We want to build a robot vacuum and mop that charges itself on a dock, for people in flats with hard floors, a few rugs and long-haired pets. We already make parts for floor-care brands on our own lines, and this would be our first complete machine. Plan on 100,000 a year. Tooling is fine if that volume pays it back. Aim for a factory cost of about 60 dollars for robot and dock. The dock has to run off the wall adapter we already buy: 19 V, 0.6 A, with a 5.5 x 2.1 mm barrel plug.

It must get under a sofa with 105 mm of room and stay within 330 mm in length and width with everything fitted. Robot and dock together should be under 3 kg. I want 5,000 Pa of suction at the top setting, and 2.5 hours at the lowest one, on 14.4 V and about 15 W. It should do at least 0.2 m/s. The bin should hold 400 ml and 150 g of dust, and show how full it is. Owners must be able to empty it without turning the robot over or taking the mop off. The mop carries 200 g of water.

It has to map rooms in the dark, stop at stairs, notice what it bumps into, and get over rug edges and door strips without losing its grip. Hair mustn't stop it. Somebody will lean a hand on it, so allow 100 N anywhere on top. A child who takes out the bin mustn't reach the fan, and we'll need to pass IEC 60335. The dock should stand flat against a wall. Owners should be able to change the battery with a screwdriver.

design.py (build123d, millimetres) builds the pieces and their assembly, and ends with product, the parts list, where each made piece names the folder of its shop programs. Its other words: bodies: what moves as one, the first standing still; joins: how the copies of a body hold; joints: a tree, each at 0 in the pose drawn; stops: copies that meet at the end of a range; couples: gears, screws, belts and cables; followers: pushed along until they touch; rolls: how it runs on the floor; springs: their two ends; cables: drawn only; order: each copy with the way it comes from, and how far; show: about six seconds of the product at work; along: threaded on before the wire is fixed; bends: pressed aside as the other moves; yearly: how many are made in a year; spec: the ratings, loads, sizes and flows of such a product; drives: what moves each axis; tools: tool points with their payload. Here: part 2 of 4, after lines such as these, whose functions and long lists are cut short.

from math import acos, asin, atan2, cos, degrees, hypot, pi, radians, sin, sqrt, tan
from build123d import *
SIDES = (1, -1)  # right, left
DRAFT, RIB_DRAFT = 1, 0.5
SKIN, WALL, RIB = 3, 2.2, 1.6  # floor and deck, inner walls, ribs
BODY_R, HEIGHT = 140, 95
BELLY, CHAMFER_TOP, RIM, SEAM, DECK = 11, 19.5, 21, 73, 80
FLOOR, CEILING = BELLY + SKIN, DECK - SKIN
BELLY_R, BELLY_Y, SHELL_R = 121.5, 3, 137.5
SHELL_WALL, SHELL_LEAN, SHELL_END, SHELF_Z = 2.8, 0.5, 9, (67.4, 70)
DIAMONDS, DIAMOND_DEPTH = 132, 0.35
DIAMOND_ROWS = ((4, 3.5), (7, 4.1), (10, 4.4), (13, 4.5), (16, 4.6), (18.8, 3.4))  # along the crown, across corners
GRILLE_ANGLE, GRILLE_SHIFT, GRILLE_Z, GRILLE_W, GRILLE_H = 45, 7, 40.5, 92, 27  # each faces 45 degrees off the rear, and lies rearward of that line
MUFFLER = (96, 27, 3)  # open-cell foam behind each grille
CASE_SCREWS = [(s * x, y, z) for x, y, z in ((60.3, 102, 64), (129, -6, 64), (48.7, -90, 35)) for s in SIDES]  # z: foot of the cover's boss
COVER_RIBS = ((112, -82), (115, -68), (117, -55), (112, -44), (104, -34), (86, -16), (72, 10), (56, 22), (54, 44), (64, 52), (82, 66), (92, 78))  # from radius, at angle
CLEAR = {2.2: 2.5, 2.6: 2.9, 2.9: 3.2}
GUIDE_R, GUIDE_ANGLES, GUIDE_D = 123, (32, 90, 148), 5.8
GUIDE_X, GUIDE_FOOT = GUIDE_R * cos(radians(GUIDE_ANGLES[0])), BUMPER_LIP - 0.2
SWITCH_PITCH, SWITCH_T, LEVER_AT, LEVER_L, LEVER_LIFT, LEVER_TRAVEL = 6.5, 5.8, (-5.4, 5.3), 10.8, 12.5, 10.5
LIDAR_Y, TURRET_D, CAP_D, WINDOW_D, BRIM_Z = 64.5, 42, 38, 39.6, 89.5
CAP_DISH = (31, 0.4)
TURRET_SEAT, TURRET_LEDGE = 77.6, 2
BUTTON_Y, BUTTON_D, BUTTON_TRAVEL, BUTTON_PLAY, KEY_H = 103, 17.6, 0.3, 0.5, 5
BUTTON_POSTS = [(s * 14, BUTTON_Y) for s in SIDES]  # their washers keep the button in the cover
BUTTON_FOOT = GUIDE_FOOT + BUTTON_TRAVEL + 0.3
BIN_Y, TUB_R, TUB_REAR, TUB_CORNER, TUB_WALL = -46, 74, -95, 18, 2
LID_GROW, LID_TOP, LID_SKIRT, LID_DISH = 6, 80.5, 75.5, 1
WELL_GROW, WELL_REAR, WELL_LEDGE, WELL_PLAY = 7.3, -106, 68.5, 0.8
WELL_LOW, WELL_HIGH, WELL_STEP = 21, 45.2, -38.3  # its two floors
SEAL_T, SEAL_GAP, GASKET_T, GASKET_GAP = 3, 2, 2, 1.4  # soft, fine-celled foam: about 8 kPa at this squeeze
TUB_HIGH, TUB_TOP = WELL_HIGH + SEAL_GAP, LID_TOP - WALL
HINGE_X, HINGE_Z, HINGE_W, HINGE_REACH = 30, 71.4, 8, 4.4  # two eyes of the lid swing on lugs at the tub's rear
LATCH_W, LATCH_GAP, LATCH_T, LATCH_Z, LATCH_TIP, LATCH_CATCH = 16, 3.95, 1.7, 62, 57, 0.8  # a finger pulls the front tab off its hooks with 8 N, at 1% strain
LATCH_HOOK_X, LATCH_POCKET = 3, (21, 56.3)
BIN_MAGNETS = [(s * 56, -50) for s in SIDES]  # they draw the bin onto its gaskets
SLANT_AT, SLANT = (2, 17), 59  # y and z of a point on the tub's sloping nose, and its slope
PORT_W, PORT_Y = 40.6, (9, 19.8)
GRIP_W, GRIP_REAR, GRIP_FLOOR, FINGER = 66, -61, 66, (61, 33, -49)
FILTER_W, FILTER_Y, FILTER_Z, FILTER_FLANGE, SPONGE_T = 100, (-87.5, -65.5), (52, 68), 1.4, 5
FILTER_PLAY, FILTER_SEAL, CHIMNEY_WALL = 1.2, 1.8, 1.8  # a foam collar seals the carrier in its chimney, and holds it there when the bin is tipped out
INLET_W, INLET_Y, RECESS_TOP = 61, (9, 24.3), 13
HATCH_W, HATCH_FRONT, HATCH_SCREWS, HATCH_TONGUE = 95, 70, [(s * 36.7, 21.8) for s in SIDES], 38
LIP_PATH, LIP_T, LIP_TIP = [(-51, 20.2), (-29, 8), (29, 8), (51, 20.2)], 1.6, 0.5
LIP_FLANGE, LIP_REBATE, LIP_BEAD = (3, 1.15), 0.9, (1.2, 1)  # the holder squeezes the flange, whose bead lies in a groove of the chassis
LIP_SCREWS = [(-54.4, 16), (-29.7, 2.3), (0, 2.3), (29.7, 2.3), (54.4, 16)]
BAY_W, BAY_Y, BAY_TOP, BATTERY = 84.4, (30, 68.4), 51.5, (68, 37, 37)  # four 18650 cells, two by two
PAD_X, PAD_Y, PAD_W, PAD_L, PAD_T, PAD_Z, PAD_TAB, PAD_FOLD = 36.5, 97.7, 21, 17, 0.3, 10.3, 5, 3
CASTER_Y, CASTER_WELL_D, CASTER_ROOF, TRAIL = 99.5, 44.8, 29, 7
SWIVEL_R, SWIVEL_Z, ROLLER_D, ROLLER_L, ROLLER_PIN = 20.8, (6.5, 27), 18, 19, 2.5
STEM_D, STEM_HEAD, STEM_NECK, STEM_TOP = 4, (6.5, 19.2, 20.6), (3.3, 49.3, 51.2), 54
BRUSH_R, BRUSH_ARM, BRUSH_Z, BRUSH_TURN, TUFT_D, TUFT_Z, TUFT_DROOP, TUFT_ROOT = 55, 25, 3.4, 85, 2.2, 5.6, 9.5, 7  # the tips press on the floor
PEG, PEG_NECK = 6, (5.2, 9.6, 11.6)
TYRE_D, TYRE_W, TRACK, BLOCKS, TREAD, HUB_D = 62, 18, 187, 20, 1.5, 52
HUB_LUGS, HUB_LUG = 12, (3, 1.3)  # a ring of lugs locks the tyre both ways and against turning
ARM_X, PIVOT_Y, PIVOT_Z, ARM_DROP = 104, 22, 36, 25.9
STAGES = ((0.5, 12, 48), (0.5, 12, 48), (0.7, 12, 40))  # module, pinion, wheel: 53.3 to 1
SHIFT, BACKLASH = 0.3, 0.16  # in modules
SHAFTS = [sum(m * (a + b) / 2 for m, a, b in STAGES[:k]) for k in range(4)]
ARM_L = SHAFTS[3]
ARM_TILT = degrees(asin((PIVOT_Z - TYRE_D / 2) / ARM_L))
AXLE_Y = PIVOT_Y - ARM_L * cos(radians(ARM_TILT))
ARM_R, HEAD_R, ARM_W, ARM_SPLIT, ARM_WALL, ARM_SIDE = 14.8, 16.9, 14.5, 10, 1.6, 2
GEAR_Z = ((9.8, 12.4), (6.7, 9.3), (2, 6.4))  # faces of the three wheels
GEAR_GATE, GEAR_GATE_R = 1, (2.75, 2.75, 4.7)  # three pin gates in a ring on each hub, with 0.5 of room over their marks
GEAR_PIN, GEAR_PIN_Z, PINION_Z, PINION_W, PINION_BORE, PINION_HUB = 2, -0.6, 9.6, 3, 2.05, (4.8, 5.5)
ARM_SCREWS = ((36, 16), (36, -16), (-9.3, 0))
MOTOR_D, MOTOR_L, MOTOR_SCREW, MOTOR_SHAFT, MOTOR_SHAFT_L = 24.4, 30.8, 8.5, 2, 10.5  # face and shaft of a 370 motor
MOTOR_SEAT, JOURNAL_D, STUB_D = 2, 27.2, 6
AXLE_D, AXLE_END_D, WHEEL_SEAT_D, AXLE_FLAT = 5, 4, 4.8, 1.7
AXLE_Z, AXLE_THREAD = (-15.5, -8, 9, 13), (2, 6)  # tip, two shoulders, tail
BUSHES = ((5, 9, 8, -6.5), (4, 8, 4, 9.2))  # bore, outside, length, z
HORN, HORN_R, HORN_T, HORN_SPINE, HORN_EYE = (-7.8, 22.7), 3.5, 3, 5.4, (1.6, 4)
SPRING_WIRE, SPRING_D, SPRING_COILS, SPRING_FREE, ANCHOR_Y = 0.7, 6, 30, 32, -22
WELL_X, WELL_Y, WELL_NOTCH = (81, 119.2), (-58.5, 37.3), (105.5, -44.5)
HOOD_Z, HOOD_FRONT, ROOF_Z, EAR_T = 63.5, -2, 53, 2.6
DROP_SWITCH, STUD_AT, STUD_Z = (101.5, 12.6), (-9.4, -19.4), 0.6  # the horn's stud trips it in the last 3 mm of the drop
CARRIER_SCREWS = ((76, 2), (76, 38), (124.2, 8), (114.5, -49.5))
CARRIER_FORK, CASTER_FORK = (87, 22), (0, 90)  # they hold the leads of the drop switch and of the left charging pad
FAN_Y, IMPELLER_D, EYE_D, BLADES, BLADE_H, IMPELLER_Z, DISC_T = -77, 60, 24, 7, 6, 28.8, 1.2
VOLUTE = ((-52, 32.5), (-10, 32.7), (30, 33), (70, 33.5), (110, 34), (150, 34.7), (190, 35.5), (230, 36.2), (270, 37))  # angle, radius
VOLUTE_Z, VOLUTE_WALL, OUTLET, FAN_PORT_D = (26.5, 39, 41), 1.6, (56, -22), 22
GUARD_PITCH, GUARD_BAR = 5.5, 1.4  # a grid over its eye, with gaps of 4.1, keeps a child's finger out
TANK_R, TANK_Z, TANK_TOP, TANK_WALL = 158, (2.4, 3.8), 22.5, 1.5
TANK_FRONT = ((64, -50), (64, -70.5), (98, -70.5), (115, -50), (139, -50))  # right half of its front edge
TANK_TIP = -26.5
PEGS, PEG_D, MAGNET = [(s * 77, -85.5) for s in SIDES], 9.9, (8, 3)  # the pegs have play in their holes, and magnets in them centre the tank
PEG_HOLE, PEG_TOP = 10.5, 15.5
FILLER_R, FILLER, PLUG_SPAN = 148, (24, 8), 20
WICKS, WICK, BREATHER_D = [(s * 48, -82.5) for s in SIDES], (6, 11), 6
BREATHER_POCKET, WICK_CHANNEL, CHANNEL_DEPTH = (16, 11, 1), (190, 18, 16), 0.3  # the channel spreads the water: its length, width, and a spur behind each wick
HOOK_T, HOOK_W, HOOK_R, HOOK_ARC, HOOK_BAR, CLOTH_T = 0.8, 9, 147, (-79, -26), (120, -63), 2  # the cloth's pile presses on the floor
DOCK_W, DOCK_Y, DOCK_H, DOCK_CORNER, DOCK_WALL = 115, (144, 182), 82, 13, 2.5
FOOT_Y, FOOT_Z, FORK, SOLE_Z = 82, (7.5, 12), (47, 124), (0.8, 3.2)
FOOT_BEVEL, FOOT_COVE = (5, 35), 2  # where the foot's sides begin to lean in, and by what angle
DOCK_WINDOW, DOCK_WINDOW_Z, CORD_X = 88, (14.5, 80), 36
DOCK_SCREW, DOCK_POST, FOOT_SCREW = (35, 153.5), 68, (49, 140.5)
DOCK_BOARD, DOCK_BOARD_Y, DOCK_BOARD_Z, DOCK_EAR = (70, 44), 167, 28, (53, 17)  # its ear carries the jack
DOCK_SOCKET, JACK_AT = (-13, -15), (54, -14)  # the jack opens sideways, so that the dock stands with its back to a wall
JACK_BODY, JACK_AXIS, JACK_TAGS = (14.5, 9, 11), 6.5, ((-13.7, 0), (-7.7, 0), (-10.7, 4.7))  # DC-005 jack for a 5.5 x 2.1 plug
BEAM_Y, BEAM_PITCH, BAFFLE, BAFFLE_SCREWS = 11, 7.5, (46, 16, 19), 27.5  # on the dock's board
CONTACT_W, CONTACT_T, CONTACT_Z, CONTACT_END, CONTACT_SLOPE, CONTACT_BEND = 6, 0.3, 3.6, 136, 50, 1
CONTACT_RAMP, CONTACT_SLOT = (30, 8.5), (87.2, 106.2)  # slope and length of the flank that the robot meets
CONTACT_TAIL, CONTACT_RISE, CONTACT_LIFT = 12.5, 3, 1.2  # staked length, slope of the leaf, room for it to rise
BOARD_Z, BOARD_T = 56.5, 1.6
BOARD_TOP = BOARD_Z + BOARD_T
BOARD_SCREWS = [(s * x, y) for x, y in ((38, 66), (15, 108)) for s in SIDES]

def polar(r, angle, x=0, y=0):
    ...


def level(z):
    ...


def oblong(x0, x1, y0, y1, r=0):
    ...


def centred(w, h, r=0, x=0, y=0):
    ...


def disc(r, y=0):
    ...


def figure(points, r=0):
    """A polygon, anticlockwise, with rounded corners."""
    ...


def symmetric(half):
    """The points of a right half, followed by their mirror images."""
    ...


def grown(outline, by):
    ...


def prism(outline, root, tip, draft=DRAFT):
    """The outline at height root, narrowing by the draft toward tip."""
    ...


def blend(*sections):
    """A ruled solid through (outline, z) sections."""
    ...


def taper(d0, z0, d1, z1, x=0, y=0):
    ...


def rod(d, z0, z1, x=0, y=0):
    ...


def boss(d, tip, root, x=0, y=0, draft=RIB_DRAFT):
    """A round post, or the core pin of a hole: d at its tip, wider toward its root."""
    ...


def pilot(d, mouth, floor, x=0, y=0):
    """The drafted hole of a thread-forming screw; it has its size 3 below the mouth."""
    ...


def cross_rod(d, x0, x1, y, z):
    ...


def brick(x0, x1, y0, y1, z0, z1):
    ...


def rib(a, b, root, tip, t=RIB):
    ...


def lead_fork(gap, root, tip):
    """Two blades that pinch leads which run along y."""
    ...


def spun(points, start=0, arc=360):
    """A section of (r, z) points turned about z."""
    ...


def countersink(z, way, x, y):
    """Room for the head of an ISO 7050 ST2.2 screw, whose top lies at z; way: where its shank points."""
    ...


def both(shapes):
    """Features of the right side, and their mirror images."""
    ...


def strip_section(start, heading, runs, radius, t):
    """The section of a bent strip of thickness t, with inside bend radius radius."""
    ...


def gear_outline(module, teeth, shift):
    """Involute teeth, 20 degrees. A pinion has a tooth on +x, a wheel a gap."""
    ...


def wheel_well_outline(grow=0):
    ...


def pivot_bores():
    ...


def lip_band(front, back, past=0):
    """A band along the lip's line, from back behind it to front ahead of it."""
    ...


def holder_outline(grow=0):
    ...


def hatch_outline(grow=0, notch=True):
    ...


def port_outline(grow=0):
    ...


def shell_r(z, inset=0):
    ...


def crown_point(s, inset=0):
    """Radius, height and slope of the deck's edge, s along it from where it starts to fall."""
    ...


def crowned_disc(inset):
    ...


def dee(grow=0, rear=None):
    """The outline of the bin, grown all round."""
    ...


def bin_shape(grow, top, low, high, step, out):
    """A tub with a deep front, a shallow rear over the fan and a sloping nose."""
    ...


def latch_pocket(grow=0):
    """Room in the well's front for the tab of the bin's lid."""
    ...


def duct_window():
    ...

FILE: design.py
def diamonds():
    """Shallow glossy diamonds in staggered rows round the deck's edge."""
    for row, (s, size) in enumerate(DIAMOND_ROWS):
        r, z, slope = crown_point(s, DIAMOND_DEPTH)
        floor = Pos(r, 0, z) * Rot(0, slope, 0) * figure([polar(size / 2, a) for a in (0, 90, 180, 270)]).face()
        pocket = Solid.extrude(floor, (0, 0, 1.5))
        yield from (Rot(0, 0, (k + row % 2 / 2 + 0.25) * 360 / DIAMONDS) * pocket for k in range(DIAMONDS))

def make_top_cover():
    posts, lip = [polar(GUIDE_R, a) for a in GUIDE_ANGLES] + BUTTON_POSTS, shell_r(SEAM, SHELL_WALL + 0.1)
    (prop_x, prop_y), prop_foot, ledge = BOARD_SCREWS[0], BOARD_TOP + 2.4, TURRET_SEAT - TURRET_LEDGE
    with BuildPart() as cover:
        # Bosses, ribs and the lip inside the shell
        add([boss(6.2, z, DECK, x, y) for x, y, z in CASE_SCREWS if z > WELL_HIGH])
        add([boss(GUIDE_D, GUIDE_FOOT, DECK, *at) for at in posts])
        add(both([rib(polar(r, a), polar(133.5, a), DECK, SEAM + 0.4) for r, a in COVER_RIBS]))
        add(both([rib((prop_x, 30), (prop_x, 126), DECK, SEAM + 0.4)]))
        add(spun([(lip - 2, DECK), (lip + 0.05, DECK), (lip - 0.05, SHELF_Z[1] + 0.2), (lip - 1.8, SHELF_Z[1] + 0.2)], 184, 172))
        add(rod(2 * lip + 0.4, WELL_HIGH, SEAM) + crowned_disc(1.2), mode=Mode.INTERSECT)
        add(crowned_disc(0) - crowned_disc(SKIN))
        add(boss(BUTTON_D + 6, SEAM, CEILING, 0, BUTTON_Y))
        # The turret's seat; two posts pass a load on it down to the board's screws and the battery bay
        add(boss(TURRET_D + 2 * WALL + 0.4, ledge, CEILING, 0, LIDAR_Y))
        add(both([boss(5.4, prop_foot, CEILING, prop_x, prop_y), rib((TURRET_D / 2, prop_y), (prop_x, prop_y), CEILING, 70, 2)]))
        # Bin well
        add([blend((dee(WELL_GROW + WALL, WELL_REAR - WALL), CEILING + 0.5), (dee(WELL_GROW + WALL - 0.1), SEAM - 1), (dee(WELL_GROW + WALL - 0.2), WELL_LEDGE - WALL)),
             bin_shape(WELL_PLAY + WALL, WELL_LEDGE, WELL_LOW - WALL, WELL_HIGH - WALL, WELL_STEP - WALL, GASKET_GAP + WALL), latch_pocket(2)])
        add([boss(6.2, z, WELL_HIGH - 1, x, y) for x, y, z in CASE_SCREWS if z < WELL_HIGH])
        add([blend((dee(WELL_GROW + 0.2, WELL_REAR), DECK), (dee(WELL_GROW - 0.1), SEAM), (dee(WELL_GROW - 0.2), WELL_LEDGE)),
             bin_shape(WELL_PLAY, WELL_LEDGE, WELL_LOW, WELL_HIGH, WELL_STEP, GASKET_GAP), latch_pocket()], mode=Mode.SUBTRACT)
        add([rod(MAGNET[0] + 3, WELL_HIGH, TUB_HIGH - 0.1, *at) for at in BIN_MAGNETS])
        bars = [brick(x - GUARD_BAR / 2, x + GUARD_BAR / 2, -20, 20, 0, DECK) for x in (-GUARD_PITCH, 0, GUARD_PITCH)]
        fan_port = Pos(0, FAN_Y) * rod(FAN_PORT_D, WELL_HIGH - WALL, WELL_HIGH).cut(*bars, Rot(0, 0, 90) * bars[1])
        holes = [duct_window(), *fan_port.solids(), rod(TURRET_D + 0.3, TURRET_SEAT, DECK, 0, LIDAR_Y), rod(WINDOW_D - 2.4, ledge, TURRET_SEAT, 0, LIDAR_Y)]
        holes += [rod(MAGNET[0] + 0.1, TUB_HIGH - 0.1 - MAGNET[1], TUB_HIGH, *at) for at in BIN_MAGNETS]
        holes += [rod(BUTTON_D + 0.5, CEILING, DECK, 0, BUTTON_Y), boss(BUTTON_D + 3, CEILING, SEAM, 0, BUTTON_Y)]
        holes += [pilot(2.9, z, z + (12 if z > WELL_HIGH else 8.5), x, y) for x, y, z in CASE_SCREWS]
        holes += [pilot(2.6, GUIDE_FOOT, GUIDE_FOOT + 7.8, *at) for at in posts] + both([boss(2.4, CEILING, prop_foot, prop_x, prop_y)])
        add(holes, mode=Mode.SUBTRACT)
        add(list(diamonds()), mode=Mode.SUBTRACT)
    return cover.part


# ---------------------------------------------------------------- turret and button

def make_turret():
    """The infrared window round the lidar's head; its foot is welded onto a ledge in the deck."""
    r = WINDOW_D / 2
    with BuildPart() as turret:
        add(spun([(r - 1.2, TURRET_SEAT), (TURRET_D / 2, TURRET_SEAT), (TURRET_D / 2 - 0.05, DECK + 0.4), (r + 0.1, DECK + 1.2), (r - 0.1, BRIM_Z), (r - 1.45, BRIM_Z)]))
    return turret.part


def make_turret_cap():
    r, inner, (dish_d, dish) = CAP_D / 2, WINDOW_D / 2 - 1.6, CAP_DISH
    with BuildPart() as cap:
        with BuildSketch(Plane.XZ) as section:
            Polygon((0, HEIGHT - dish), (dish_d / 2 - 3, HEIGHT - dish), (dish_d / 2, HEIGHT), (r, HEIGHT), (r + 0.1, BRIM_Z + 2.6), (TURRET_D / 2 - 0.2, BRIM_Z + 2), (TURRET_D / 2, BRIM_Z), (inner + 0.1, BRIM_Z),
                    (inner + 0.1, BRIM_Z - 1), (inner - 0.9, BRIM_Z - 1), (inner - 1, HEIGHT - WALL), (0, HEIGHT - WALL), align=None)
            fillet([v for v in section.vertices() if v.X == r], 1.6)
        revolve()
    return cap.part


def make_button():
    """Translucent: its stem carries the lamp's light up and the finger's push down. Its flange has play, so the cover never presses the key."""
    r, flange, foot = BUTTON_D / 2, CEILING - BUTTON_PLAY, BUTTON_FOOT
    with BuildPart() as button:
        with BuildSketch(Plane.XZ) as section:
            Polygon((0, DECK), (r, DECK), (r + 0.03, flange), (r + 1.2, flange), (r + 1.3, foot), (r - 0.5, foot), (r - 0.6, flange - 1.5), (r - 1.4, flange - 1.5),
                    (r - 1.5, DECK - 1.7), (0, DECK - 1.7), align=None)
            fillet([v for v in section.vertices() if v.X == r and v.Y == DECK], 0.5)
        revolve()
        add(boss(3.2, BOARD_TOP + KEY_H, DECK - 1))
    return button.part


# ---------------------------------------------------------------- battery hatch, lip and charging pads

def make_hatch():
    with BuildPart() as hatch:
        add(prism(hatch_outline(), RECESS_TOP, BELLY, 0))
        add(both([prism(centred(8, 6, 0.8, HATCH_TONGUE, HATCH_FRONT - 0.5), RECESS_TOP, RECESS_TOP + 1.4, 0)]))
        add([rib((-30, y), (30, y), RECESS_TOP, BAY_TOP - BATTERY[2] - 0.2) for y in (40, 58)])  # carry the battery
        add([s for at in HATCH_SCREWS for s in (countersink(BELLY, 1, *at), rod(CLEAR[2.2], BELLY, RECESS_TOP, *at))], mode=Mode.SUBTRACT)
    return hatch.part


def make_lip_holder():
    with BuildPart() as holder:
        add(prism(holder_outline(), RECESS_TOP, BELLY, 0))
        add([prism(lip_band(3, LIP_T / 2 + 0.05, 0.1), BELLY, RECESS_TOP, 0), prism(lip_band(3, LIP_FLANGE[0] + 0.1, 0.1), RECESS_TOP - LIP_REBATE, RECESS_TOP, 0)], mode=Mode.SUBTRACT)
        add([s for at in LIP_SCREWS for s in (countersink(BELLY, 1, *at), rod(CLEAR[2.2], BELLY, RECESS_TOP, *at))], mode=Mode.SUBTRACT)
    return holder.part


def make_lip():
    (width, t), (bead, high) = LIP_FLANGE, LIP_BEAD
    with BuildPart() as lip:
        add([prism(lip_band(LIP_T / 2, width), RECESS_TOP, RECESS_TOP - t, 0), prism(lip_band(bead - width, width), RECESS_TOP, RECESS_TOP + high, 0)])
        add(blend((lip_band(LIP_T / 2, LIP_T / 2), RECESS_TOP - t), (lip_band(0.5, 0.4, -0.3), LIP_TIP)))
    return lip.part


def pad_runs(folded):
    """From the middle of a charging pad to the end of one tab."""
    rise = FLOOR - PAD_Z - 2 * PAD_T
    return [(PAD_W / 2 - 2 * PAD_T, 90), *([(rise - PAD_T, 90), (PAD_FOLD, 0)] if folded else [(rise - PAD_T + 0.75 * pi * PAD_T + PAD_FOLD, 0)])]


def make_charging_pad(folded=True):
    with BuildPart() as pad:
        add(prism(centred(PAD_W - 4 * PAD_T - 0.6, PAD_L, 0.8), 0, PAD_T, 0))
        tab = strip_section((0, PAD_T / 2), 0, pad_runs(folded), PAD_T, PAD_T)  # folded over inside the chassis
        add(both([Solid.extrude(Plane.XZ.offset(PAD_TAB / 2) * tab, (0, PAD_TAB, 0))]))
    return pad.part


# ---------------------------------------------------------------- wheel modules

def arm_place(side):
    return Plane((side * ARM_X, PIVOT_Y, PIVOT_Z), x_dir=(0, -cos(radians(ARM_TILT)), -sin(radians(ARM_TILT))), z_dir=(side, 0, 0)).location


def arm_outline(grow=0, ears=False):
    with BuildSketch() as outline:
        with Locations((ARM_L / 2, 0)):
            SlotCenterToCenter(ARM_L, 2 * (ARM_R + grow))
        with Locations((ARM_L, 0)):
            Circle(HEAD_R + grow)
        if ears:
            with Locations(*[(x, y / 2) for x, y in ARM_SCREWS[:2]]):
                SlotCenterToCenter(ARM_SCREWS[0][1], 6 + 2 * grow, rotation=90)
    return outline.sketch


def make_gear_case():
    """The inner half of a swing arm; its collar round the motor is the inner pivot."""
    bore, outside, _, bush_z = BUSHES[0]
    shoulder, end = WELL_X[0] + 0.3 - ARM_X, WELL_X[0] - 2.8 - ARM_X
    horn = (HORN[0], -HORN[1])
    with BuildPart() as case:
        add(prism(arm_outline(ears=True), ARM_SPLIT, 0))
        with BuildSketch(level(ARM_SPLIT)):  # horn for the spring
            add(figure([(-9, -10), (5, -13), (horn[0], horn[1] + 4.5), horn, polar(HORN_R, 170, *horn)]))
            with Locations(horn):
                Circle(HORN_R + 0.05)
            add(oblong(horn[0] - 0.3, 0, horn[1] - 5, horn[1] + 4.3), mode=Mode.SUBTRACT)
            with Locations(horn):
                Circle(HORN_EYE[1] / 2 - 0.2, mode=Mode.SUBTRACT)
        extrude(amount=-HORN_SPINE, taper=DRAFT)
        with BuildSketch(level(ARM_SPLIT)):
            with Locations(horn):
                Circle(HORN_EYE[1] / 2)
                Circle(HORN_EYE[0] / 2, mode=Mode.SUBTRACT)
        extrude(amount=-HORN_T)
        add(boss(2, STUD_Z, ARM_SPLIT - HORN_SPINE + 0.1, *STUD_AT))
        add(prism(arm_outline(-ARM_SIDE / 2 - 0.03), ARM_SPLIT, ARM_SPLIT + 0.8, 0))  # lapped seam
        add([taper(2 * ARM_R - 0.8, 0, 2 * ARM_R - 1.25, shoulder), taper(JOURNAL_D, shoulder, JOURNAL_D - 0.12, end), boss(outside + 3, bush_z - 1, 0, ARM_L)])
        add([boss(4.6, -1.3, 0, x) for x in SHAFTS[1:3]])
        add([prism(arm_outline(-ARM_SIDE), ARM_SPLIT + 0.8, ARM_WALL), boss(MOTOR_D + 0.1, 0, end)], mode=Mode.SUBTRACT)
        add([boss(4.2, GEAR_Z[1][0] - 0.4, ARM_WALL, SHAFTS[1]), rod(4.2, ARM_WALL, GEAR_Z[2][0] - 0.3, SHAFTS[2]), boss(4.6, ARM_SPLIT, ARM_WALL, *ARM_SCREWS[2])])
        add([rod(6.6, ARM_WALL, MOTOR_SEAT, 0, s * MOTOR_SCREW) for s in SIDES])
        holes = [rod(6.55, 0, ARM_WALL), *[rod(3.2, 0, MOTOR_SEAT, 0, s * MOTOR_SCREW) for s in SIDES], boss(2.8, ARM_SPLIT - ARM_SIDE, ARM_SPLIT - HORN_SPINE, -7, -15)]
        holes += [rod(GEAR_PIN - 0.02, GEAR_PIN_Z, ARM_SPLIT, x) for x in SHAFTS[1:3]] + [pilot(2.2, ARM_SPLIT + 1, 2, *at) for at in ARM_SCREWS]
        holes += [rod(outside - 0.09, bush_z, bush_z + 2.8, ARM_L), boss(outside - 0.09, bush_z + 2.8, ARM_WALL, ARM_L, draft=1.5), rod(bore + 1, bush_z - 1, bush_z, ARM_L)]
        add(holes, mode=Mode.SUBTRACT)
    return case.part


def make_left_gear_case():
    with BuildPart() as case:
        add(make_gear_case())
        mirror(about=Plane.XZ, mode=Mode.REPLACE)
    return case.part


def make_gear_cover():
    _, outside, length, bush_z = BUSHES[1]
    ceiling, shoulder = ARM_W - ARM_WALL, WELL_X[1] - 0.3 - ARM_X
    with BuildPart() as cover:
        add(prism(arm_outline(ears=True), ARM_SPLIT, ARM_W))
        add([rod(STUB_D + 4, ARM_W, shoulder), rod(STUB_D, shoulder, shoulder + 2.8)])  # outer pivot
        add([prism(arm_outline(-ARM_SIDE), ARM_SPLIT, ceiling, 0), prism(arm_outline(-ARM_SIDE / 2 + 0.02), ARM_SPLIT, ARM_SPLIT + 0.9, 0)], mode=Mode.SUBTRACT)
        add([rod(4.2, GEAR_Z[0][1] + 0.2, ceiling, SHAFTS[1]), boss(4.2, GEAR_Z[1][1] + 0.2, ceiling, SHAFTS[2])])
        add([boss(outside + 2.6, bush_z + 0.3, ceiling, ARM_L), rod(5.2, ARM_SPLIT, ceiling, *ARM_SCREWS[2])])
        holes = [rod(GEAR_PIN + 0.05, 9, GEAR_PIN_Z + 14.1, x) for x in SHAFTS[1:3]] + [boss(2.6, shoulder + 1.2, ceiling)]
        holes += [rod(outside - 0.09, bush_z + 1.2, bush_z + length, ARM_L), boss(outside - 0.09, bush_z + 1.2, bush_z, ARM_L, draft=8)]
        holes += [s for at in ARM_SCREWS for s in (countersink(ARM_W, -1, *at), boss(CLEAR[2.2] - 0.1, ARM_SPLIT, ARM_W, *at))]
        add(holes, mode=Mode.SUBTRACT)
    return cover.part


def make_motor_pinion():
    """Its hub reaches down the motor's shaft."""
    hub_d, hub_l = PINION_HUB
    with BuildPart() as pinion:
        extrude(gear_outline(*STAGES[0][:2], SHIFT), PINION_W, dir=(0, 0, 1))
        add(rod(hub_d, -hub_l, 0))
        add([rod(PINION_BORE, -hub_l, PINION_W), taper(2.6, -hub_l, 2, 0.3 - hub_l)], mode=Mode.SUBTRACT)
    return pinion.part


def cluster_gear(stage):
    """The wheel of this stage, in one with the pinion of the next."""
    (module, _, teeth), (low, high) = STAGES[stage], GEAR_Z[stage]
    with BuildPart() as gear:
        add(prism(gear_outline(module, teeth, -SHIFT), low, high, 0))
        add(prism(gear_outline(*STAGES[stage + 1][:2], SHIFT), GEAR_Z[stage + 1][0] - 0.2, low, 0))
        add([rod(GEAR_PIN + 0.08, 0, high), spun([(3.4, high), (3.6, high - 1), (9.2, high - 1), (9.4, high)])], mode=Mode.SUBTRACT)
    return gear.part


def make_first_gear():
    return cluster_gear(0)


def make_second_gear():
    return cluster_gear(1)


def make_output_gear():
    (module, _, teeth), (low, high) = STAGES[2], GEAR_Z[2]
    with BuildPart() as gear:
        add(prism(gear_outline(module, teeth, -SHIFT), low, high, 0))
        add(spun([(4.4, high), (4.5, high - 2.4), (10.6, high - 2.4), (10.8, high)]), mode=Mode.SUBTRACT)
        add([rod(8.4, high - 1, AXLE_Z[2]), rod(7.6, BUSHES[0][3] + BUSHES[0][2] + 0.15, low)])
        add([rib(polar(3.5, a), polar(GEAR_GATE_R[2] + 0.7, a), high - 2.5, AXLE_Z[2]) for a in (0, 120, 240)])
        add(rod(AXLE_D - 0.08, 0, AXLE_Z[2]), mode=Mode.SUBTRACT)  # pressed on the axle's knurl
    return gear.part


def make_axle():
    """Two flats drive the wheel."""
    tip, front, back, tail = AXLE_Z
    r, small, seat = AXLE_D / 2 - 0.015, AXLE_END_D / 2 - 0.015, WHEEL_SEAT_D / 2
    with BuildPart() as axle:
        add(spun([(0, tip), (seat - 0.3, tip), (seat, tip + 0.3), (seat, front), (r, front + r - seat), (r, back - 0.3), (r - 0.3, back), (small, back),
                  (small, tail - 0.3), (small - 0.3, tail), (0, tail)]))
        add(both([brick(AXLE_FLAT, 3, -3, 3, tip, front - 1)]), mode=Mode.SUBTRACT)
        add([rod(AXLE_THREAD[0], tip, tip + AXLE_THREAD[1]), rod(1.6, tip, tip + AXLE_THREAD[1] + 1.5)], mode=Mode.SUBTRACT)
    return axle.part


def wheel_z():
    """Inboard face, middle and outboard face of a wheel, along the arm's z."""
    middle = TRACK / 2 - ARM_X
    return middle - TYRE_W / 2, middle, middle + TYRE_W / 2


def hub_lugs():
    middle, (width, high), r, pitch = wheel_z()[1], HUB_LUG, HUB_D / 2, 360 / HUB_LUGS
    section = [(r - 1, middle - width / 2), (r + high, middle - width / 2), (r + high, middle + width / 2), (r - 1, middle + width / 2)]
    return [spun(section, (k - 0.25) * pitch, pitch / 2) for k in range(HUB_LUGS)]


def make_wheel_hub():
    inner, middle, outer = wheel_z()
    r, tip, shoulder = HUB_D / 2, AXLE_Z[0], AXLE_Z[1]
    with BuildPart() as hub:
        add(spun([(3, inner), (r - 0.1, inner), (r, middle), (r - 0.1, outer), (r - 1.9, outer), (r - 2.1, inner + 2),
                  (4.7, inner + 2), (4.5, shoulder - 1), (0, shoulder - 1), (0, tip - 1.6), (2.9, tip - 1.6)]))
        add(hub_lugs() + [rib(polar(4, a), polar(r - 1, a), inner + 1, shoulder - 2) for a in range(30, 360, 60)])
        add([rod(WHEEL_SEAT_D + 0.1, tip, shoulder) & brick(-AXLE_FLAT - 0.05, AXLE_FLAT + 0.05, -3, 3, tip, shoulder), rod(AXLE_THREAD[0] + 0.2, inner, tip)], mode=Mode.SUBTRACT)
    return hub.part


def make_tyre():
    """Moulded over the hub: two rows of blocks, half a pitch apart."""
    inner, middle, outer = wheel_z()
    r, band, pitch = HUB_D / 2, TYRE_D / 2 - TREAD, 360 / BLOCKS
    with BuildPart() as tyre:
        add(spun([(r - 0.1, inner), (band - 0.2, inner), (band, middle), (band - 0.2, outer), (r - 0.1, outer), (r, middle)]))
        for row, edge in enumerate((inner, outer)):
            way = 1 if row else -1
            block = [(band - 0.5, middle), (TYRE_D / 2, middle), (TYRE_D / 2 - 0.15, edge - way * 0.8), (band + 0.5, edge), (band - 0.5, edge)]
            add([spun(block, (k + row / 2) * pitch - 0.23 * pitch - ARM_TILT, 0.46 * pitch) for k in range(BLOCKS)])
        add(hub_lugs(), mode=Mode.SUBTRACT)
    return tyre.part


def drop_switch_place(side):
    """The lever faces forward, toward the stud on the arm's horn."""
    place = Pos(side * DROP_SWITCH[0], DROP_SWITCH[1], ROOF_Z + WALL)
    return place if side > 0 else place * Pos(0, 0, SWITCH_T) * Rot(0, 180, 0)


def spring_ends(side):
    eye = (arm_place(side) * Pos(HORN[0], -side * HORN[1], ARM_SPLIT - HORN_T / 2)).position
    return eye, Vector(eye.X, ANCHOR_Y, eye.Z)


def carrier_windows():
    """The slot for the horn, and the window through which the core forms half of the spring's eye."""
    x, y, z = spring_ends(1)[1]
    spine, stud = x + HORN_T / 2 - HORN_SPINE - 0.6, ARM_X + STUD_Z - 0.6
    slot = figure([(spine, 10.4), (x + 2.3, 10.4), (x + 2.3, 31.6), (stud, 31.6), (stud, 26.5), (spine, 26.5)])
    window = blend((oblong(x - 1.35, x + 1.35, y - 0.7, y + 2.9), ROOF_Z), (oblong(x - 1.3, x + 1.3, y - 0.6, y + 2.8), z - 2.2))
    return [prism(slot, ROOF_Z, ROOF_Z + WALL, 0), window, brick(x, x + 1.3, y - 0.6, y + 0.7, z - 2.2, z + 0.6), *pivot_bores()]


def make_wheel_carrier():
    """The right hood: it closes the pivot bearings, stops the arm, and carries spring and switch."""
    x0, y0, anchor = WELL_X[0], WELL_Y[0], spring_ends(1)[1]
    lean = (ROOF_Z - PIVOT_Z) * tan(radians(RIB_DRAFT))
    hood = lambda grow: oblong(x0 + lean - grow, WELL_NOTCH[0] - lean + grow, y0 + lean - grow, HOOD_FRONT + grow)
    with BuildPart() as carrier:
        add([prism(wheel_well_outline(WALL), PIVOT_Z, ROOF_Z + WALL, RIB_DRAFT), prism(hood(WALL), ROOF_Z, HOOD_Z + WALL, RIB_DRAFT)])
        with BuildSketch(level(PIVOT_Z)), Locations(*CARRIER_SCREWS):
            Circle(3.7)
        extrude(amount=EAR_T)
        add([prism(wheel_well_outline(), PIVOT_Z, ROOF_Z, RIB_DRAFT), prism(hood(0), ROOF_Z, HOOD_Z, RIB_DRAFT)], mode=Mode.SUBTRACT)
        add(rib((WELL_NOTCH[0] + 1, AXLE_Y), (WELL_X[1] + 0.5, AXLE_Y), ROOF_Z, TYRE_D / 2 + HEAD_R, 2))  # upper stop of the arm
        add(prism(centred(2.4, 8.4, 0, anchor.X, ANCHOR_Y - 1.5), ROOF_Z + 1, anchor.Z + 2.2, RIB_DRAFT))  # eye for the spring
        add(brick(anchor.X - 2, anchor.X, ANCHOR_Y - 0.6, ANCHOR_Y + 0.7, anchor.Z - 0.6, anchor.Z + 3), mode=Mode.SUBTRACT)
        add([drop_switch_place(1) * s for s in (boss(1.85, 3, -1, SWITCH_PITCH / 2), boss(3.6, -6, -1, -SWITCH_PITCH / 2))])
        add(drop_switch_place(1) * pilot(1.7, 0, -5, -SWITCH_PITCH / 2), mode=Mode.SUBTRACT)
        add([Pos(*CARRIER_FORK) * blade for blade in lead_fork(2.2, ROOF_Z + 1, ROOF_Z + WALL + 5)])
        add(carrier_windows() + [rod(CLEAR[2.6], PIVOT_Z, PIVOT_Z + EAR_T, *at) for at in CARRIER_SCREWS], mode=Mode.SUBTRACT)
    return carrier.part


def make_left_wheel_carrier():
    with BuildPart() as carrier:
        add(make_wheel_carrier())
        mirror(about=Plane.YZ, mode=Mode.REPLACE)
    return carrier.part


def spring_length():
    eye, anchor = spring_ends(1)
    return round(eye.Y - anchor.Y, 1)


def make_wheel_spring():
    with BuildPart() as spring:
        add(rod(SPRING_D, 0, spring_length()) - rod(SPRING_D - 2 * SPRING_WIRE, 0, spring_length()))
    return spring.part


# ---------------------------------------------------------------- caster

def caster_pin_holes(side):
    ends = sorted((side * (ROLLER_L / 2 - 0.5), side * 70))
    return cross_rod(ROLLER_PIN - 0.05, *ends, -TRAIL, ROLLER_D / 2)


def make_caster_swivel():
    low, top = SWIVEL_Z
    roof, pocket = ROLLER_D + 1, centred(ROLLER_L + 0.8, ROLLER_D + 1.6, 4, 0, -TRAIL)

    def ball(inset):
        with BuildPart() as shape:
            with BuildSketch(Plane.XZ):
                with BuildLine():
                    Polyline((SWIVEL_R - 0.2 - inset, 18), (SWIVEL_R - inset, top), (0, top), (0, low + inset), (13.5 - inset / 2, low + inset))
                    RadiusArc((13.5 - inset / 2, low + inset), (SWIVEL_R - 0.2 - inset, 18), -14 + inset)
                make_face()
            revolve()
        return shape.part

    with BuildPart() as swivel:
        core = ball(WALL) - prism(grown(pocket, WALL), low, roof + WALL) - prism(centred(40, 6, 0, 0, -TRAIL), low, ROLLER_D / 2 + 3) - boss(10, STEM_HEAD[2] + WALL, roof)
        add(ball(0) - core)
        add(boss(8, CASTER_ROOF, roof))
        add(prism(centred(ROLLER_L + 5, ROLLER_PIN + 1.1, 0, 0, -TRAIL), low, ROLLER_D / 2), mode=Mode.SUBTRACT)  # notches in which the pin shows
        add([prism(pocket, low, roof), rod(STEM_D + 0.15, roof, CASTER_ROOF), boss(STEM_HEAD[0] + 0.5, STEM_HEAD[2] + 0.15, low), *map(caster_pin_holes, SIDES)], mode=Mode.SUBTRACT)
    return swivel.part


def make_caster_roller():
    """A barrel, cored from both ends."""
    half, r, bore = ROLLER_L / 2, ROLLER_D / 2, ROLLER_PIN / 2 + 0.08
    with BuildPart() as roller:
        with BuildSketch(Plane.XZ):
            with BuildLine():
                ThreePointArc((r - 2, -half), (r, 0), (r - 2, half))
                Polyline((r - 2, half), (r - 3.4, half), (r - 3.5, 1), (3, 1), (2.8, half), (bore + 0.1, half), (bore, 0),
                         (bore + 0.1, -half), (2.8, -half), (3, -1), (r - 3.5, -1), (r - 3.4, -half), (r - 2, -half))
            make_face()
        revolve()
    return roller.part


def make_caster_stem():
    """A headed pin: the swivel hangs on its head, and its neck snaps into the chassis."""
    r, (head_d, low, high), (neck_d, neck, bead) = STEM_D / 2, STEM_HEAD, STEM_NECK
    with BuildPart() as stem:
        add(spun([(0, low), (head_d / 2, low), (head_d / 2, high), (r, high), (r, neck), (neck_d / 2, neck), (neck_d / 2, bead), (r, bead), (r, bead + 1),
                  (r - 0.7, STEM_TOP), (0, STEM_TOP)]))
    return stem.part


# ---------------------------------------------------------------- side brushes

def tuft_place(k):
    """z runs outward along the tuft from the floor of its hole."""
    return Rot(0, 0, 120 * k) * Pos(BRUSH_ARM, 0, TUFT_Z) * Rot(0, 90 + TUFT_DROOP, 0) * Pos(0, 0, -TUFT_ROOT)


def brush_socket():
    """The square socket of the drive peg; two of its walls have a barb, ramped both ways."""
    half, (neck, low, high) = PEG / 2 + 0.08, PEG_NECK
    side = figure(symmetric([(half, BRUSH_Z), (half, low - 0.05), (neck / 2 + 0.05, low + 0.35), (neck / 2 + 0.05, low + 0.7), (half, high)]))
    return Solid.extrude(Plane.XZ.offset(half) * side.face(), (0, 2 * half, 0))


def make_brush_hub(drilled=True):
    floor, top = BRUSH_Z + 1.6, PEG_NECK[2]
    with BuildPart() as hub:
        add(boss(21, 10.2, BRUSH_Z, draft=3))
        add([Rot(0, 0, 120 * k) * prism(oblong(9, BRUSH_ARM, -2.1, 2.1), BRUSH_Z, TUFT_Z + 3) for k in range(3)])
        add(boss(18, floor, 10.2, draft=2), mode=Mode.SUBTRACT)
        add([Rot(0, 0, a) * prism(oblong(PEG / 2 - 0.6, PEG / 2 + 1.3, -2.2, 2.2), floor, top, RIB_DRAFT) for a in (0, 90, 180, 270)])
        add(brush_socket(), mode=Mode.SUBTRACT)
        if drilled:
            add([tuft_place(k) * rod(TUFT_D, 0, TUFT_ROOT + 1) for k in range(3)], mode=Mode.SUBTRACT)
    return hub.part


def make_tuft():
    length = TUFT_ROOT + (BRUSH_R - BRUSH_ARM) / cos(radians(TUFT_DROOP))
    with BuildPart() as tuft:
        add(rod(TUFT_D + 0.1, 0, TUFT_ROOT + 0.5))
        with BuildSketch(level(TUFT_ROOT + 0.5)):
            Ellipse(TUFT_D / 2, TUFT_D / 2 - 0.05, rotation=90)
        with BuildSketch(level(length)):
            Ellipse(4, 1, rotation=90)
        loft(ruled=True)
    return tuft.part


# ---------------------------------------------------------------- fan, about its own axis

def volute_outline(grow=0, mouth=0):
    """The spiral and its outlet; mouth: how far it runs on past the outlet's end."""
    points = [polar(r + grow, a) for a, r in VOLUTE]
    end, inner = OUTLET[0] + mouth, OUTLET[1] + grow
    tongue = polar(VOLUTE[0][1] + grow, VOLUTE[0][0] + 5.2 * grow)
    with BuildSketch() as outline:
        with BuildLine():
            for k in range(0, len(points) - 1, 2):
                ThreePointArc(points[k] if k else tongue, *points[k + 1:k + 3])
            Polyline(points[-1], (end, points[-1][1]), (end, inner), tongue)
        make_face()
    return outline.sketch


def ring(outside, bore, t):
    with BuildPart() as washer:
        with BuildSketch():
            Circle(outside / 2)
            Circle(bore / 2, mode=Mode.SUBTRACT)
        extrude(amount=t)
    return washer.part


def slab(outline, t):
    with BuildPart() as sheet:
        extrude(outline, t, dir=(0, 0, 1))
    return sheet.part


def make_fan_seal():
    return ring(FAN_PORT_D + 10, FAN_PORT_D, SEAL_T)


def muffler_arc():
    """Its outer radius, and the angle that it spans."""
    r = shell_r(GRILLE_Z, SHELL_WALL)
    return r, degrees(MUFFLER[0] / (r - MUFFLER[2] / 2))


def make_exhaust_foam():
    """Formed to the shell's curve, and stuck on by its rim."""
    (_, height, t), (r, arc) = MUFFLER, muffler_arc()
    with BuildPart() as foam:
        add(spun([(r, -height / 2), (r, height / 2), (r - t, height / 2), (r - t, -height / 2)], 0, arc))
    return foam.part


# ---------------------------------------------------------------- dust bin

def filter_outline(grow=0):
    return oblong(-FILTER_W / 2 - grow, FILTER_W / 2 + grow, FILTER_Y[0] - grow, FILTER_Y[1] + grow, 3 + grow)


def bin_port():
    return blend((port_outline(0.4), 20), (port_outline(), 54))


def latch_place():
    """x runs outward from the tub's front wall."""
    return Pos(0, BIN_Y + TUB_R) * Rot(0, 0, 90)


def hinge_places():
    """x runs outward from the tub's rear wall."""
    return [Pos(s * HINGE_X, TUB_REAR) * Rot(0, 0, -90) for s in SIDES]


def latch_hooks():
    """Two fins, square below; their long slope leads the lid's tab over them."""
    reach = LATCH_GAP + LATCH_CATCH
    fin = figure([(-1, LATCH_Z), (reach, LATCH_Z), (reach, LATCH_Z + 0.6), (-1, TUB_TOP - GASKET_GAP - 1)]).face()
    return [latch_place() * Solid.extrude(Plane.XZ.offset(s * LATCH_HOOK_X + 0.9) * fin, (0, 1.8, 0)) for s in SIDES]


def over_hooks():
    """The room above each hook, outside the tub's wall."""
    return [latch_place() * brick(-1, LATCH_GAP + LATCH_CATCH + 1, s * LATCH_HOOK_X - 0.9, s * LATCH_HOOK_X + 0.9, LATCH_Z, HINGE_Z) for s in SIDES]

def make_bin_tub():
    lean = (TUB_TOP - HINGE_Z) * tan(radians(DRAFT))
    lug = figure([(-1, HINGE_Z), (HINGE_REACH, HINGE_Z), (HINGE_REACH, HINGE_Z + 1.2), (-1, HINGE_Z + 2.4)]).face()
    with BuildPart() as tub:
        add([bin_shape(0, HINGE_Z, WELL_LOW, TUB_HIGH, WELL_STEP + WELL_PLAY, 0), prism(dee(), HINGE_Z, TUB_TOP - GASKET_GAP)])
        add(latch_hooks() + [place * Solid.extrude(Plane.XZ.offset(HINGE_W / 2 - 0.3) * lug, (0, HINGE_W - 0.6, 0)) for place in hinge_places()])
        add(bin_shape(lean - TUB_WALL, TUB_TOP, WELL_LOW + TUB_WALL, TUB_HIGH + TUB_WALL, WELL_STEP + WELL_PLAY + TUB_WALL, -TUB_WALL), mode=Mode.SUBTRACT)
        # A chimney keeps the dust from the fan's port and takes the filter
        add(prism(filter_outline(FILTER_PLAY + CHIMNEY_WALL), TUB_HIGH + 1, FILTER_Z[1], RIB_DRAFT))
        add([boss(MAGNET[0] + 3.4, TUB_HIGH + MAGNET[1] + 1.6, TUB_HIGH + 1, *at) for at in BIN_MAGNETS])
        add([rod(MAGNET[0] + 0.1, TUB_HIGH, TUB_HIGH + MAGNET[1], *at) for at in BIN_MAGNETS], mode=Mode.SUBTRACT)
        add([prism(filter_outline(FILTER_PLAY), FILTER_Z[1], TUB_HIGH + TUB_WALL, RIB_DRAFT), rod(FAN_PORT_D, TUB_HIGH, TUB_HIGH + TUB_WALL, 0, FAN_Y), bin_port()], mode=Mode.SUBTRACT)
    return tub.part


def grip_outline(grow=0):
    with BuildSketch() as outline:
        add(oblong(-GRIP_W / 2 - grow, GRIP_W / 2 + grow, GRIP_REAR - grow, 60, 9 + grow))
        with Locations((0, BIN_Y)):
            Circle(TUB_R - 6.2 + grow, mode=Mode.INTERSECT)
    return outline.sketch


def grip_pocket(grow, top):
    """Deep under the finger hole, it rises toward the front."""
    low = GRIP_FLOOR - grow
    ramp = figure([(-24, low), (-24, low - 9), (30, low - 9), (30, low + 11.4)]).face()
    return prism(grip_outline(grow - 1.4), top, low, 2) - Solid.extrude(Plane.YZ.offset(-50) * ramp, (100, 0, 0))


def lid_windows(reach=6):
    """The window of the latch, then the two eyes of the hinge."""
    half = LATCH_HOOK_X + 1.4
    return [latch_place() * brick(LATCH_GAP, reach, -half, half, LATCH_Z, LATCH_Z + 3),
            *[place * brick(2.9, reach, -HINGE_W / 2, HINGE_W / 2, HINGE_Z, HINGE_Z + 2.6) for place in hinge_places()]]


def make_bin_lid():
    field, seat = LID_TOP - LID_DISH, LID_TOP - LID_DISH - WALL
    with BuildPart() as lid:
        add(prism(dee(LID_GROW), LID_SKIRT, LID_TOP, 2))
        fillet(lid.faces().sort_by(Axis.Z)[-1].edges(), 3.8)
        add(blend((dee(LID_GROW - WALL), LID_SKIRT), (dee(LID_GROW - WALL - 0.3), TUB_TOP - 1.4), (dee(LID_GROW - WALL - 2), TUB_TOP)), mode=Mode.SUBTRACT)
        add(prism(dee(-TUB_WALL - 0.1), TUB_TOP, seat))
        add(prism(dee(-TUB_WALL - 0.1), TUB_TOP, LID_SKIRT - 1.5) & prism(oblong(-90, 90, -64, 40), TUB_TOP, LID_SKIRT - 1.5))  # spigot inside the tub; it ends short of the hinge
        add(prism(dee(-TUB_WALL - 2.1), LID_SKIRT - 1.5, seat), mode=Mode.SUBTRACT)
        add(blend((dee(-2.5), LID_TOP), (dee(-5), field)), mode=Mode.SUBTRACT)
        add(grip_pocket(WALL, seat + 0.1) + prism(grip_outline(WALL + 0.5), seat + 0.1, seat - WALL, 0))
        add([grip_pocket(0, seat), prism(grip_outline(0.2), field, seat, 0)], mode=Mode.SUBTRACT)
        add(latch_place() * prism(oblong(LATCH_GAP, LATCH_GAP + LATCH_T, -LATCH_W / 2, LATCH_W / 2), LID_SKIRT, LATCH_TIP, RIB_DRAFT))
        add([place * prism(oblong(2.9, HINGE_REACH, -7, 7), LID_SKIRT, HINGE_Z - 2.3, RIB_DRAFT) for place in hinge_places()])
        add(both([rib((FILTER_W / 2 - 14, sum(FILTER_Y) / 2), (FILTER_W / 2 + 6, sum(FILTER_Y) / 2), seat, FILTER_Z[1] + FILTER_FLANGE)]))  # hold down sponge and filter
        add(lid_windows(), mode=Mode.SUBTRACT)
    return lid.part


def make_bin_grip():
    """Fingers go through its half-round hole and hook under it."""
    width, height, rear = FINGER
    with BuildPart() as grip:
        with BuildSketch(level(LID_TOP - LID_DISH - WALL)):
            add(grip_outline())
            with BuildSketch(mode=Mode.PRIVATE) as hole:
                with Locations((0, rear)):
                    Ellipse(width / 2 - 1, height)
                add(oblong(-width, width, rear - height, rear), mode=Mode.SUBTRACT)
                fillet([v for v in hole.vertices() if abs(v.X) > 1], 2.5)
            add(hole.sketch, mode=Mode.SUBTRACT)
        extrude(amount=WALL)
    return grip.part


def make_filter_carrier():
    low, top = FILTER_Z
    with BuildPart() as carrier:
        with BuildSketch(level(top)):
            add(dee(-TUB_WALL - 0.8))
            add(oblong(-90, 90, FILTER_Y[0] - CHIMNEY_WALL - FILTER_PLAY, FILTER_Y[1] + CHIMNEY_WALL + FILTER_PLAY), mode=Mode.INTERSECT)
        extrude(amount=FILTER_FLANGE)
        add(prism(filter_outline(), top, low, RIB_DRAFT))
        add(prism(filter_outline(-1.2), top + FILTER_FLANGE, low + 1.4, RIB_DRAFT), mode=Mode.SUBTRACT)
        add([prism(centred(16.6, 15, 1, 18.6 * k, sum(FILTER_Y) / 2), low, low + 1.4, 0) for k in range(-2, 3)], mode=Mode.SUBTRACT)
    return carrier.part


def make_sponge():
    return slab(centred(FILTER_W - 1, FILTER_Y[1] - FILTER_Y[0] - 1, 2.5), SPONGE_T)


def make_lid_seal():
    return slab(dee() - dee(-TUB_WALL), GASKET_T)


def make_filter_seal():
    return slab(filter_outline(FILTER_SEAL) - filter_outline(), SEAL_T)


def make_pleated_filter():
    w, d, h, pleats = FILTER_W - 3, FILTER_Y[1] - FILTER_Y[0] - 3, FILTER_Z[1] - FILTER_Z[0] - SPONGE_T, 36
    zigzag = [(w * (k / (2 * pleats) - 0.5), 0.2 + (h - 2.2) * (k % 2)) for k in range(2 * pleats + 1)]
    with BuildPart() as pack:
        add(prism(centred(w, d, 2), 0, h, 0) - prism(centred(w - 2, d - 2, 1), 0, h, 0))
        paper = figure([*zigzag, *[(x, z + 1.8) for x, z in reversed(zigzag)]]).face()
        add(Solid.extrude(Plane.XZ.offset(d / 2 - 1) * paper, (0, d - 2, 0)) & prism(centred(w - 1, d - 1, 1.5), 0, h, 0))
    return pack.part


def port_on_slant():
    """The middle of the port up the slope, and its length there."""
    run = cos(radians(SLANT))
    return (sum(PORT_Y) / 2 - SLANT_AT[0]) / run, (PORT_Y[1] - PORT_Y[0]) / run


def make_port_gasket():
    length = port_on_slant()[1]
    with BuildPart() as gasket:
        with BuildSketch():
            RectangleRounded(PORT_W + 9, length + 11, 9)
            RectangleRounded(PORT_W, length, 3, mode=Mode.SUBTRACT)
        extrude(amount=GASKET_T)
    return gasket.part


def make_flap():
    """Bonded along its top edge; the air lifts it, and it falls shut when the fan stops."""
    return slab(centred(PORT_W + 4, port_on_slant()[1] + 9, 5), 0.5)


# ---------------------------------------------------------------- water tank and mop

def tank_outline(grow=0):
    tip = polar(TANK_R, TANK_TIP)
    with BuildSketch() as outline:
        with BuildLine():
            Polyline(*symmetric([tip, *reversed(TANK_FRONT)]))
            ThreePointArc((-tip[0], tip[1]), (0, -TANK_R), tip)
        make_face()
        fillet([v for v in outline.vertices() if abs(v.X) > 1], 4)
    return grown(outline.sketch, grow)


def filler_outline(grow=0):
    return centred(FILLER[0] + 2 * grow, FILLER[1] + 2 * grow, FILLER[1] / 2 - 0.5 + grow, 0, -FILLER_R)


def wick_outline(grow=0):
    return centred(WICK[0] + 2 * grow, WICK[1] + 2 * grow, 2 + grow)


def under_body(lift):
    """The room of the body, lowered by -lift and widened as much."""
    r = SHELL_R + 0.6 - lift
    return blend((disc(BELLY_R - lift / 4, BELLY_Y), BELLY + lift), (disc(r), CHAMFER_TOP + lift + 0.2), (disc(r + 0.1), TANK_TOP + 1))


def make_tank_top():
    seam = TANK_Z[1]
    with BuildPart() as tank:
        add(prism(tank_outline(), seam, TANK_TOP))
        fillet(tank.faces().sort_by(Axis.Z)[-1].edges(), 2)
        add(under_body(-0.1), mode=Mode.SUBTRACT)
        add([boss(PEG_D, PEG_TOP, BELLY - 1, *at, draft=DRAFT) for at in PEGS])
        add(prism(tank_outline(-TANK_WALL), seam, TANK_TOP - TANK_WALL) - under_body(-TANK_WALL - 0.3), mode=Mode.SUBTRACT)
        add([boss(PEG_D - 3, PEG_TOP - MAGNET[1] - 1.2, seam, *at) for at in PEGS] + [rod(MAGNET[0] + 0.1, PEG_TOP - MAGNET[1], PEG_TOP, *at) for at in PEGS], mode=Mode.SUBTRACT)
        add(both([rib((x, -60 if x < 60 else -76), (x, y), BELLY - 1, seam) for x, y in ((14, -112), (36, -106), (66, -92))]))  # baffles
        add(prism(filler_outline(), TANK_TOP - TANK_WALL, TANK_TOP, 0), mode=Mode.SUBTRACT)
    return tank.part


def breather_pocket(grow=0):
    length, width, _ = (size + 2 * grow for size in BREATHER_POCKET)
    return Pos(0, -FILLER_R) * (centred(width, width, 3 + grow) + centred(length, 5 + 2 * grow, 1 + grow))


def hook_arc_outline(grow=0):
    with BuildSketch() as outline:
        SlotArc(Edge.make_circle(HOOK_R, start_angle=HOOK_ARC[0], end_angle=HOOK_ARC[1]), HOOK_W + 2 * grow)
    return outline.sketch


def hook_bar_outline(grow=0):
    return centred(HOOK_BAR[0] + 2 * grow, HOOK_W + 2 * grow, 3 + grow)


def make_tank_base():
    (low, seam), (length, width, spur), y = TANK_Z, WICK_CHANNEL, WICKS[0][1]
    seat = low + BREATHER_POCKET[2]
    bead = lambda outline: prism(outline(0.9) - outline(0.2), low, low - 0.4, 0)
    with BuildPart() as base:
        add(prism(tank_outline(), seam, low, 0))
        add(prism(tank_outline(-TANK_WALL - 0.1), seam, seam + 1, 0) - prism(tank_outline(-TANK_WALL - 1.3), seam, seam + 1, 0))  # welding tongue
        add([*both([bead(hook_arc_outline)]), Pos(0, HOOK_BAR[1]) * bead(hook_bar_outline)])  # they place the hook strips
        add([Pos(*at) * prism(wick_outline(1.3), seam, seam + 2, 0) for at in WICKS])
        add([prism(breather_pocket(1.2), seam, seat + seam - low, 0), rod(BREATHER_D + 3, seam, seat + 3.4, 0, -FILLER_R)])
        with BuildSketch(level(low)):
            add([centred(length, width, 3, 0, y), *[centred(WICK[0] + 2, width + 2 * spur, 1, x, y) & oblong(-length, length, -TANK_R, y) for x, _ in WICKS]])
        extrude(amount=CHANNEL_DEPTH, mode=Mode.SUBTRACT)
        add([Pos(*at) * prism(wick_outline(), low, seam + 2, RIB_DRAFT) for at in WICKS], mode=Mode.SUBTRACT)
        add([prism(breather_pocket(), low, seat, 0), rod(BREATHER_D - 0.5, low, seat + 3.4, 0, -FILLER_R)], mode=Mode.SUBTRACT)
    return base.part


def make_filler_plug():
    with BuildPart() as plug:
        with BuildSketch(level(TANK_TOP)) as flap:
            with BuildLine():
                outer, inner = [CenterArc((0, 0), r, -90 - PLUG_SPAN / 2, PLUG_SPAN) for r in (TANK_R - 1, SHELL_R + 3)]
                Line(outer @ 0, inner @ 0)
                Line(outer @ 1, inner @ 1)
            make_face()
            fillet(flap.vertices(), 3)
        extrude(amount=2.2)
        fillet(plug.faces().sort_by(Axis.Z)[-1].edges(), 1)
        spigot = ((0.3, 0), (0.25, TANK_WALL + 0.1), (0.7, TANK_WALL + 0.55), (-0.2, 4))  # its bead catches under the tank's wall
        add(blend(*[(filler_outline(grow), TANK_TOP - depth) for grow, depth in spigot]))
        add(prism(filler_outline(-1.6), TANK_TOP - 4, TANK_TOP, 3), mode=Mode.SUBTRACT)
    return plug.part


def make_wick():
    return slab(wick_outline(0.4), 4)


def make_hook_arc():
    return slab(hook_arc_outline(), HOOK_T)


def make_hook_bar():
    return slab(hook_bar_outline(), HOOK_T)


def make_mop_cloth():
    return slab(tank_outline(-1), CLOTH_T)


# ---------------------------------------------------------------- dock

def tower_outline(grow=0):
    return oblong(-DOCK_W / 2 - grow, DOCK_W / 2 + grow, DOCK_Y[0] - grow, DOCK_Y[1] + grow, DOCK_CORNER + grow)


def foot_outline(grow=0):
    half, fork = DOCK_W / 2 + 0.3, FORK[0] / 2
    with BuildSketch() as outline:
        add(figure(symmetric([(fork, FORK[1]), (fork, FOOT_Y), (half, FOOT_Y), (half, DOCK_Y[1] + 0.3)])))
        fillet([v for v in outline.vertices() if v.Y != FOOT_Y], DOCK_CORNER + 0.3)
        fillet([v for v in outline.vertices() if v.Y == FOOT_Y], 9)
    return grown(outline.sketch, grow)


def dock_shape(inset):
    """Foot and tower; the foot is bevelled, and sweeps up into the tower."""
    (low, high), (knee, lean), front = (z - inset for z in FOOT_Z), FOOT_BEVEL, DOCK_Y[0]
    knee, bevel = knee - inset / 2, (FOOT_Z[1] + 0.5 - knee) * tan(radians(lean))
    with BuildSketch() as above:
        add(figure([(70, low), (front - 10, low), (front - 2, high), (200, high), (200, 20), (70, 20)]))
        fillet([v for v in above.vertices() if v.X == front - 10], 12)
    with BuildPart() as shape:
        add(blend((foot_outline(-inset), SOLE_Z[0]), (foot_outline(-inset - 0.1), knee), (foot_outline(-inset - bevel), FOOT_Z[1] + 0.5 - inset / 2)))
        add(Solid.extrude(Plane.YZ.offset(-70) * above.face(), (140, 0, 0)), mode=Mode.SUBTRACT)
        add(prism(tower_outline((FOOT_Z[1] - SOLE_Z[0]) * tan(radians(RIB_DRAFT)) - inset), SOLE_Z[0], DOCK_H - inset, RIB_DRAFT))
        add(prism(centred(7 + 2 * inset, 12 + 2 * inset, 3 + inset, CORD_X, DOCK_Y[1] + 1.5), DOCK_H, 0, RIB_DRAFT), mode=Mode.SUBTRACT)  # groove for the adapter's cord
        if not inset:
            fillet(shape.faces().sort_by(Axis.Z)[-1].edges(), 0.6)
            with BuildSketch(Plane.YZ):
                add(oblong(front - FOOT_COVE, front + 1, high - 1, high + FOOT_COVE))
                with Locations((front - FOOT_COVE + 0.05, high + FOOT_COVE - 0.05)):
                    Circle(FOOT_COVE, mode=Mode.SUBTRACT)
            extrude(amount=DOCK_W / 2 - DOCK_CORNER, both=True)
    return shape.part


def dock_front():
    """The tower's drafted front; z points toward the robot."""
    return Plane((0, DOCK_Y[0], FOOT_Z[1]), x_dir=(1, 0, 0), z_dir=(0, -1, tan(radians(RIB_DRAFT))))


def dock_window_shape(grow, depth, reach):
    low, high = (z - FOOT_Z[1] for z in DOCK_WINDOW_Z)
    return Solid.extrude(dock_front().offset(-depth) * oblong(-DOCK_WINDOW / 2 - grow, DOCK_WINDOW / 2 + grow, low - grow, high + grow, 1.5).face(), (0, -depth - reach, 0))


def dock_beam_hole():
    outline = centred(BAFFLE[0] + 2, BAFFLE[1] + 2, 3, 0, DOCK_BOARD_Z + DOCK_BOARD[1] / 2 + BEAM_Y - FOOT_Z[1])
    return Solid.extrude(dock_front() * outline.face(), (0, DOCK_WALL + 0.3, 0))


def jack_hole(reach=3):
    """It takes the grip of the adapter's plug."""
    centre = (beacon_place() * Pos(*JACK_AT, BOARD_T + JACK_AXIS)).position
    return cross_rod(10.5, DOCK_W / 2 - DOCK_WALL - 1, DOCK_W / 2 + reach, centre.Y, centre.Z)


def board_slots():
    w, top = DOCK_BOARD[0] / 2, DOCK_BOARD_Z + DOCK_BOARD[1]
    return blend((oblong(-w - 0.7, w + 0.7, DOCK_BOARD_Y - 0.5, DOCK_BOARD_Y + BOARD_T + 0.5), DOCK_BOARD_Z), (oblong(-w - 0.1, w + 0.1, DOCK_BOARD_Y - 0.05, DOCK_BOARD_Y + BOARD_T + 0.05), top))


def make_dock_housing():
    ceiling, w = DOCK_H - DOCK_WALL, DOCK_BOARD[0] / 2
    with BuildPart() as dock:
        add(dock_shape(0) - dock_shape(DOCK_WALL))
        # Screw posts and board guides
        add(both([boss(5.2, DOCK_POST, ceiling, *DOCK_SCREW), boss(4.6, SOLE_Z[1], FOOT_Z[1], *FOOT_SCREW) & dock_shape(1)]))
        add(both([prism(oblong(w - 2.5, w + 2.4, DOCK_BOARD_Y - 2.4, DOCK_BOARD_Y + BOARD_T + 2.4), ceiling, DOCK_BOARD_Z + 24, RIB_DRAFT)]))
        add(board_slots(), mode=Mode.SUBTRACT)
        add(both([pilot(2.6, DOCK_POST, ceiling, *DOCK_SCREW), pilot(2.2, SOLE_Z[1], SOLE_Z[0] + 7.4, *FOOT_SCREW)]), mode=Mode.SUBTRACT)
        roof, slot = FOOT_Z[0] - DOCK_WALL, (PAD_X - CONTACT_W / 2 - 0.7, PAD_X + CONTACT_W / 2 + 0.7)
        add(both([prism(oblong(*slot, *CONTACT_SLOT, 1), roof, FOOT_Z[0], 0), prism(oblong(*slot, PAD_Y, CONTACT_END - CONTACT_TAIL), roof, roof + CONTACT_LIFT, 0)]), mode=Mode.SUBTRACT)
        add([dock_window_shape(0.1, 1, 2), dock_beam_hole(), jack_hole()], mode=Mode.SUBTRACT)
    return dock.part


def make_dock_window():
    with BuildPart() as window:
        with BuildSketch():
            RectangleRounded(DOCK_WINDOW, DOCK_WINDOW_Z[1] - DOCK_WINDOW_Z[0], 1.5)
        extrude(amount=1.2)
    return window.part
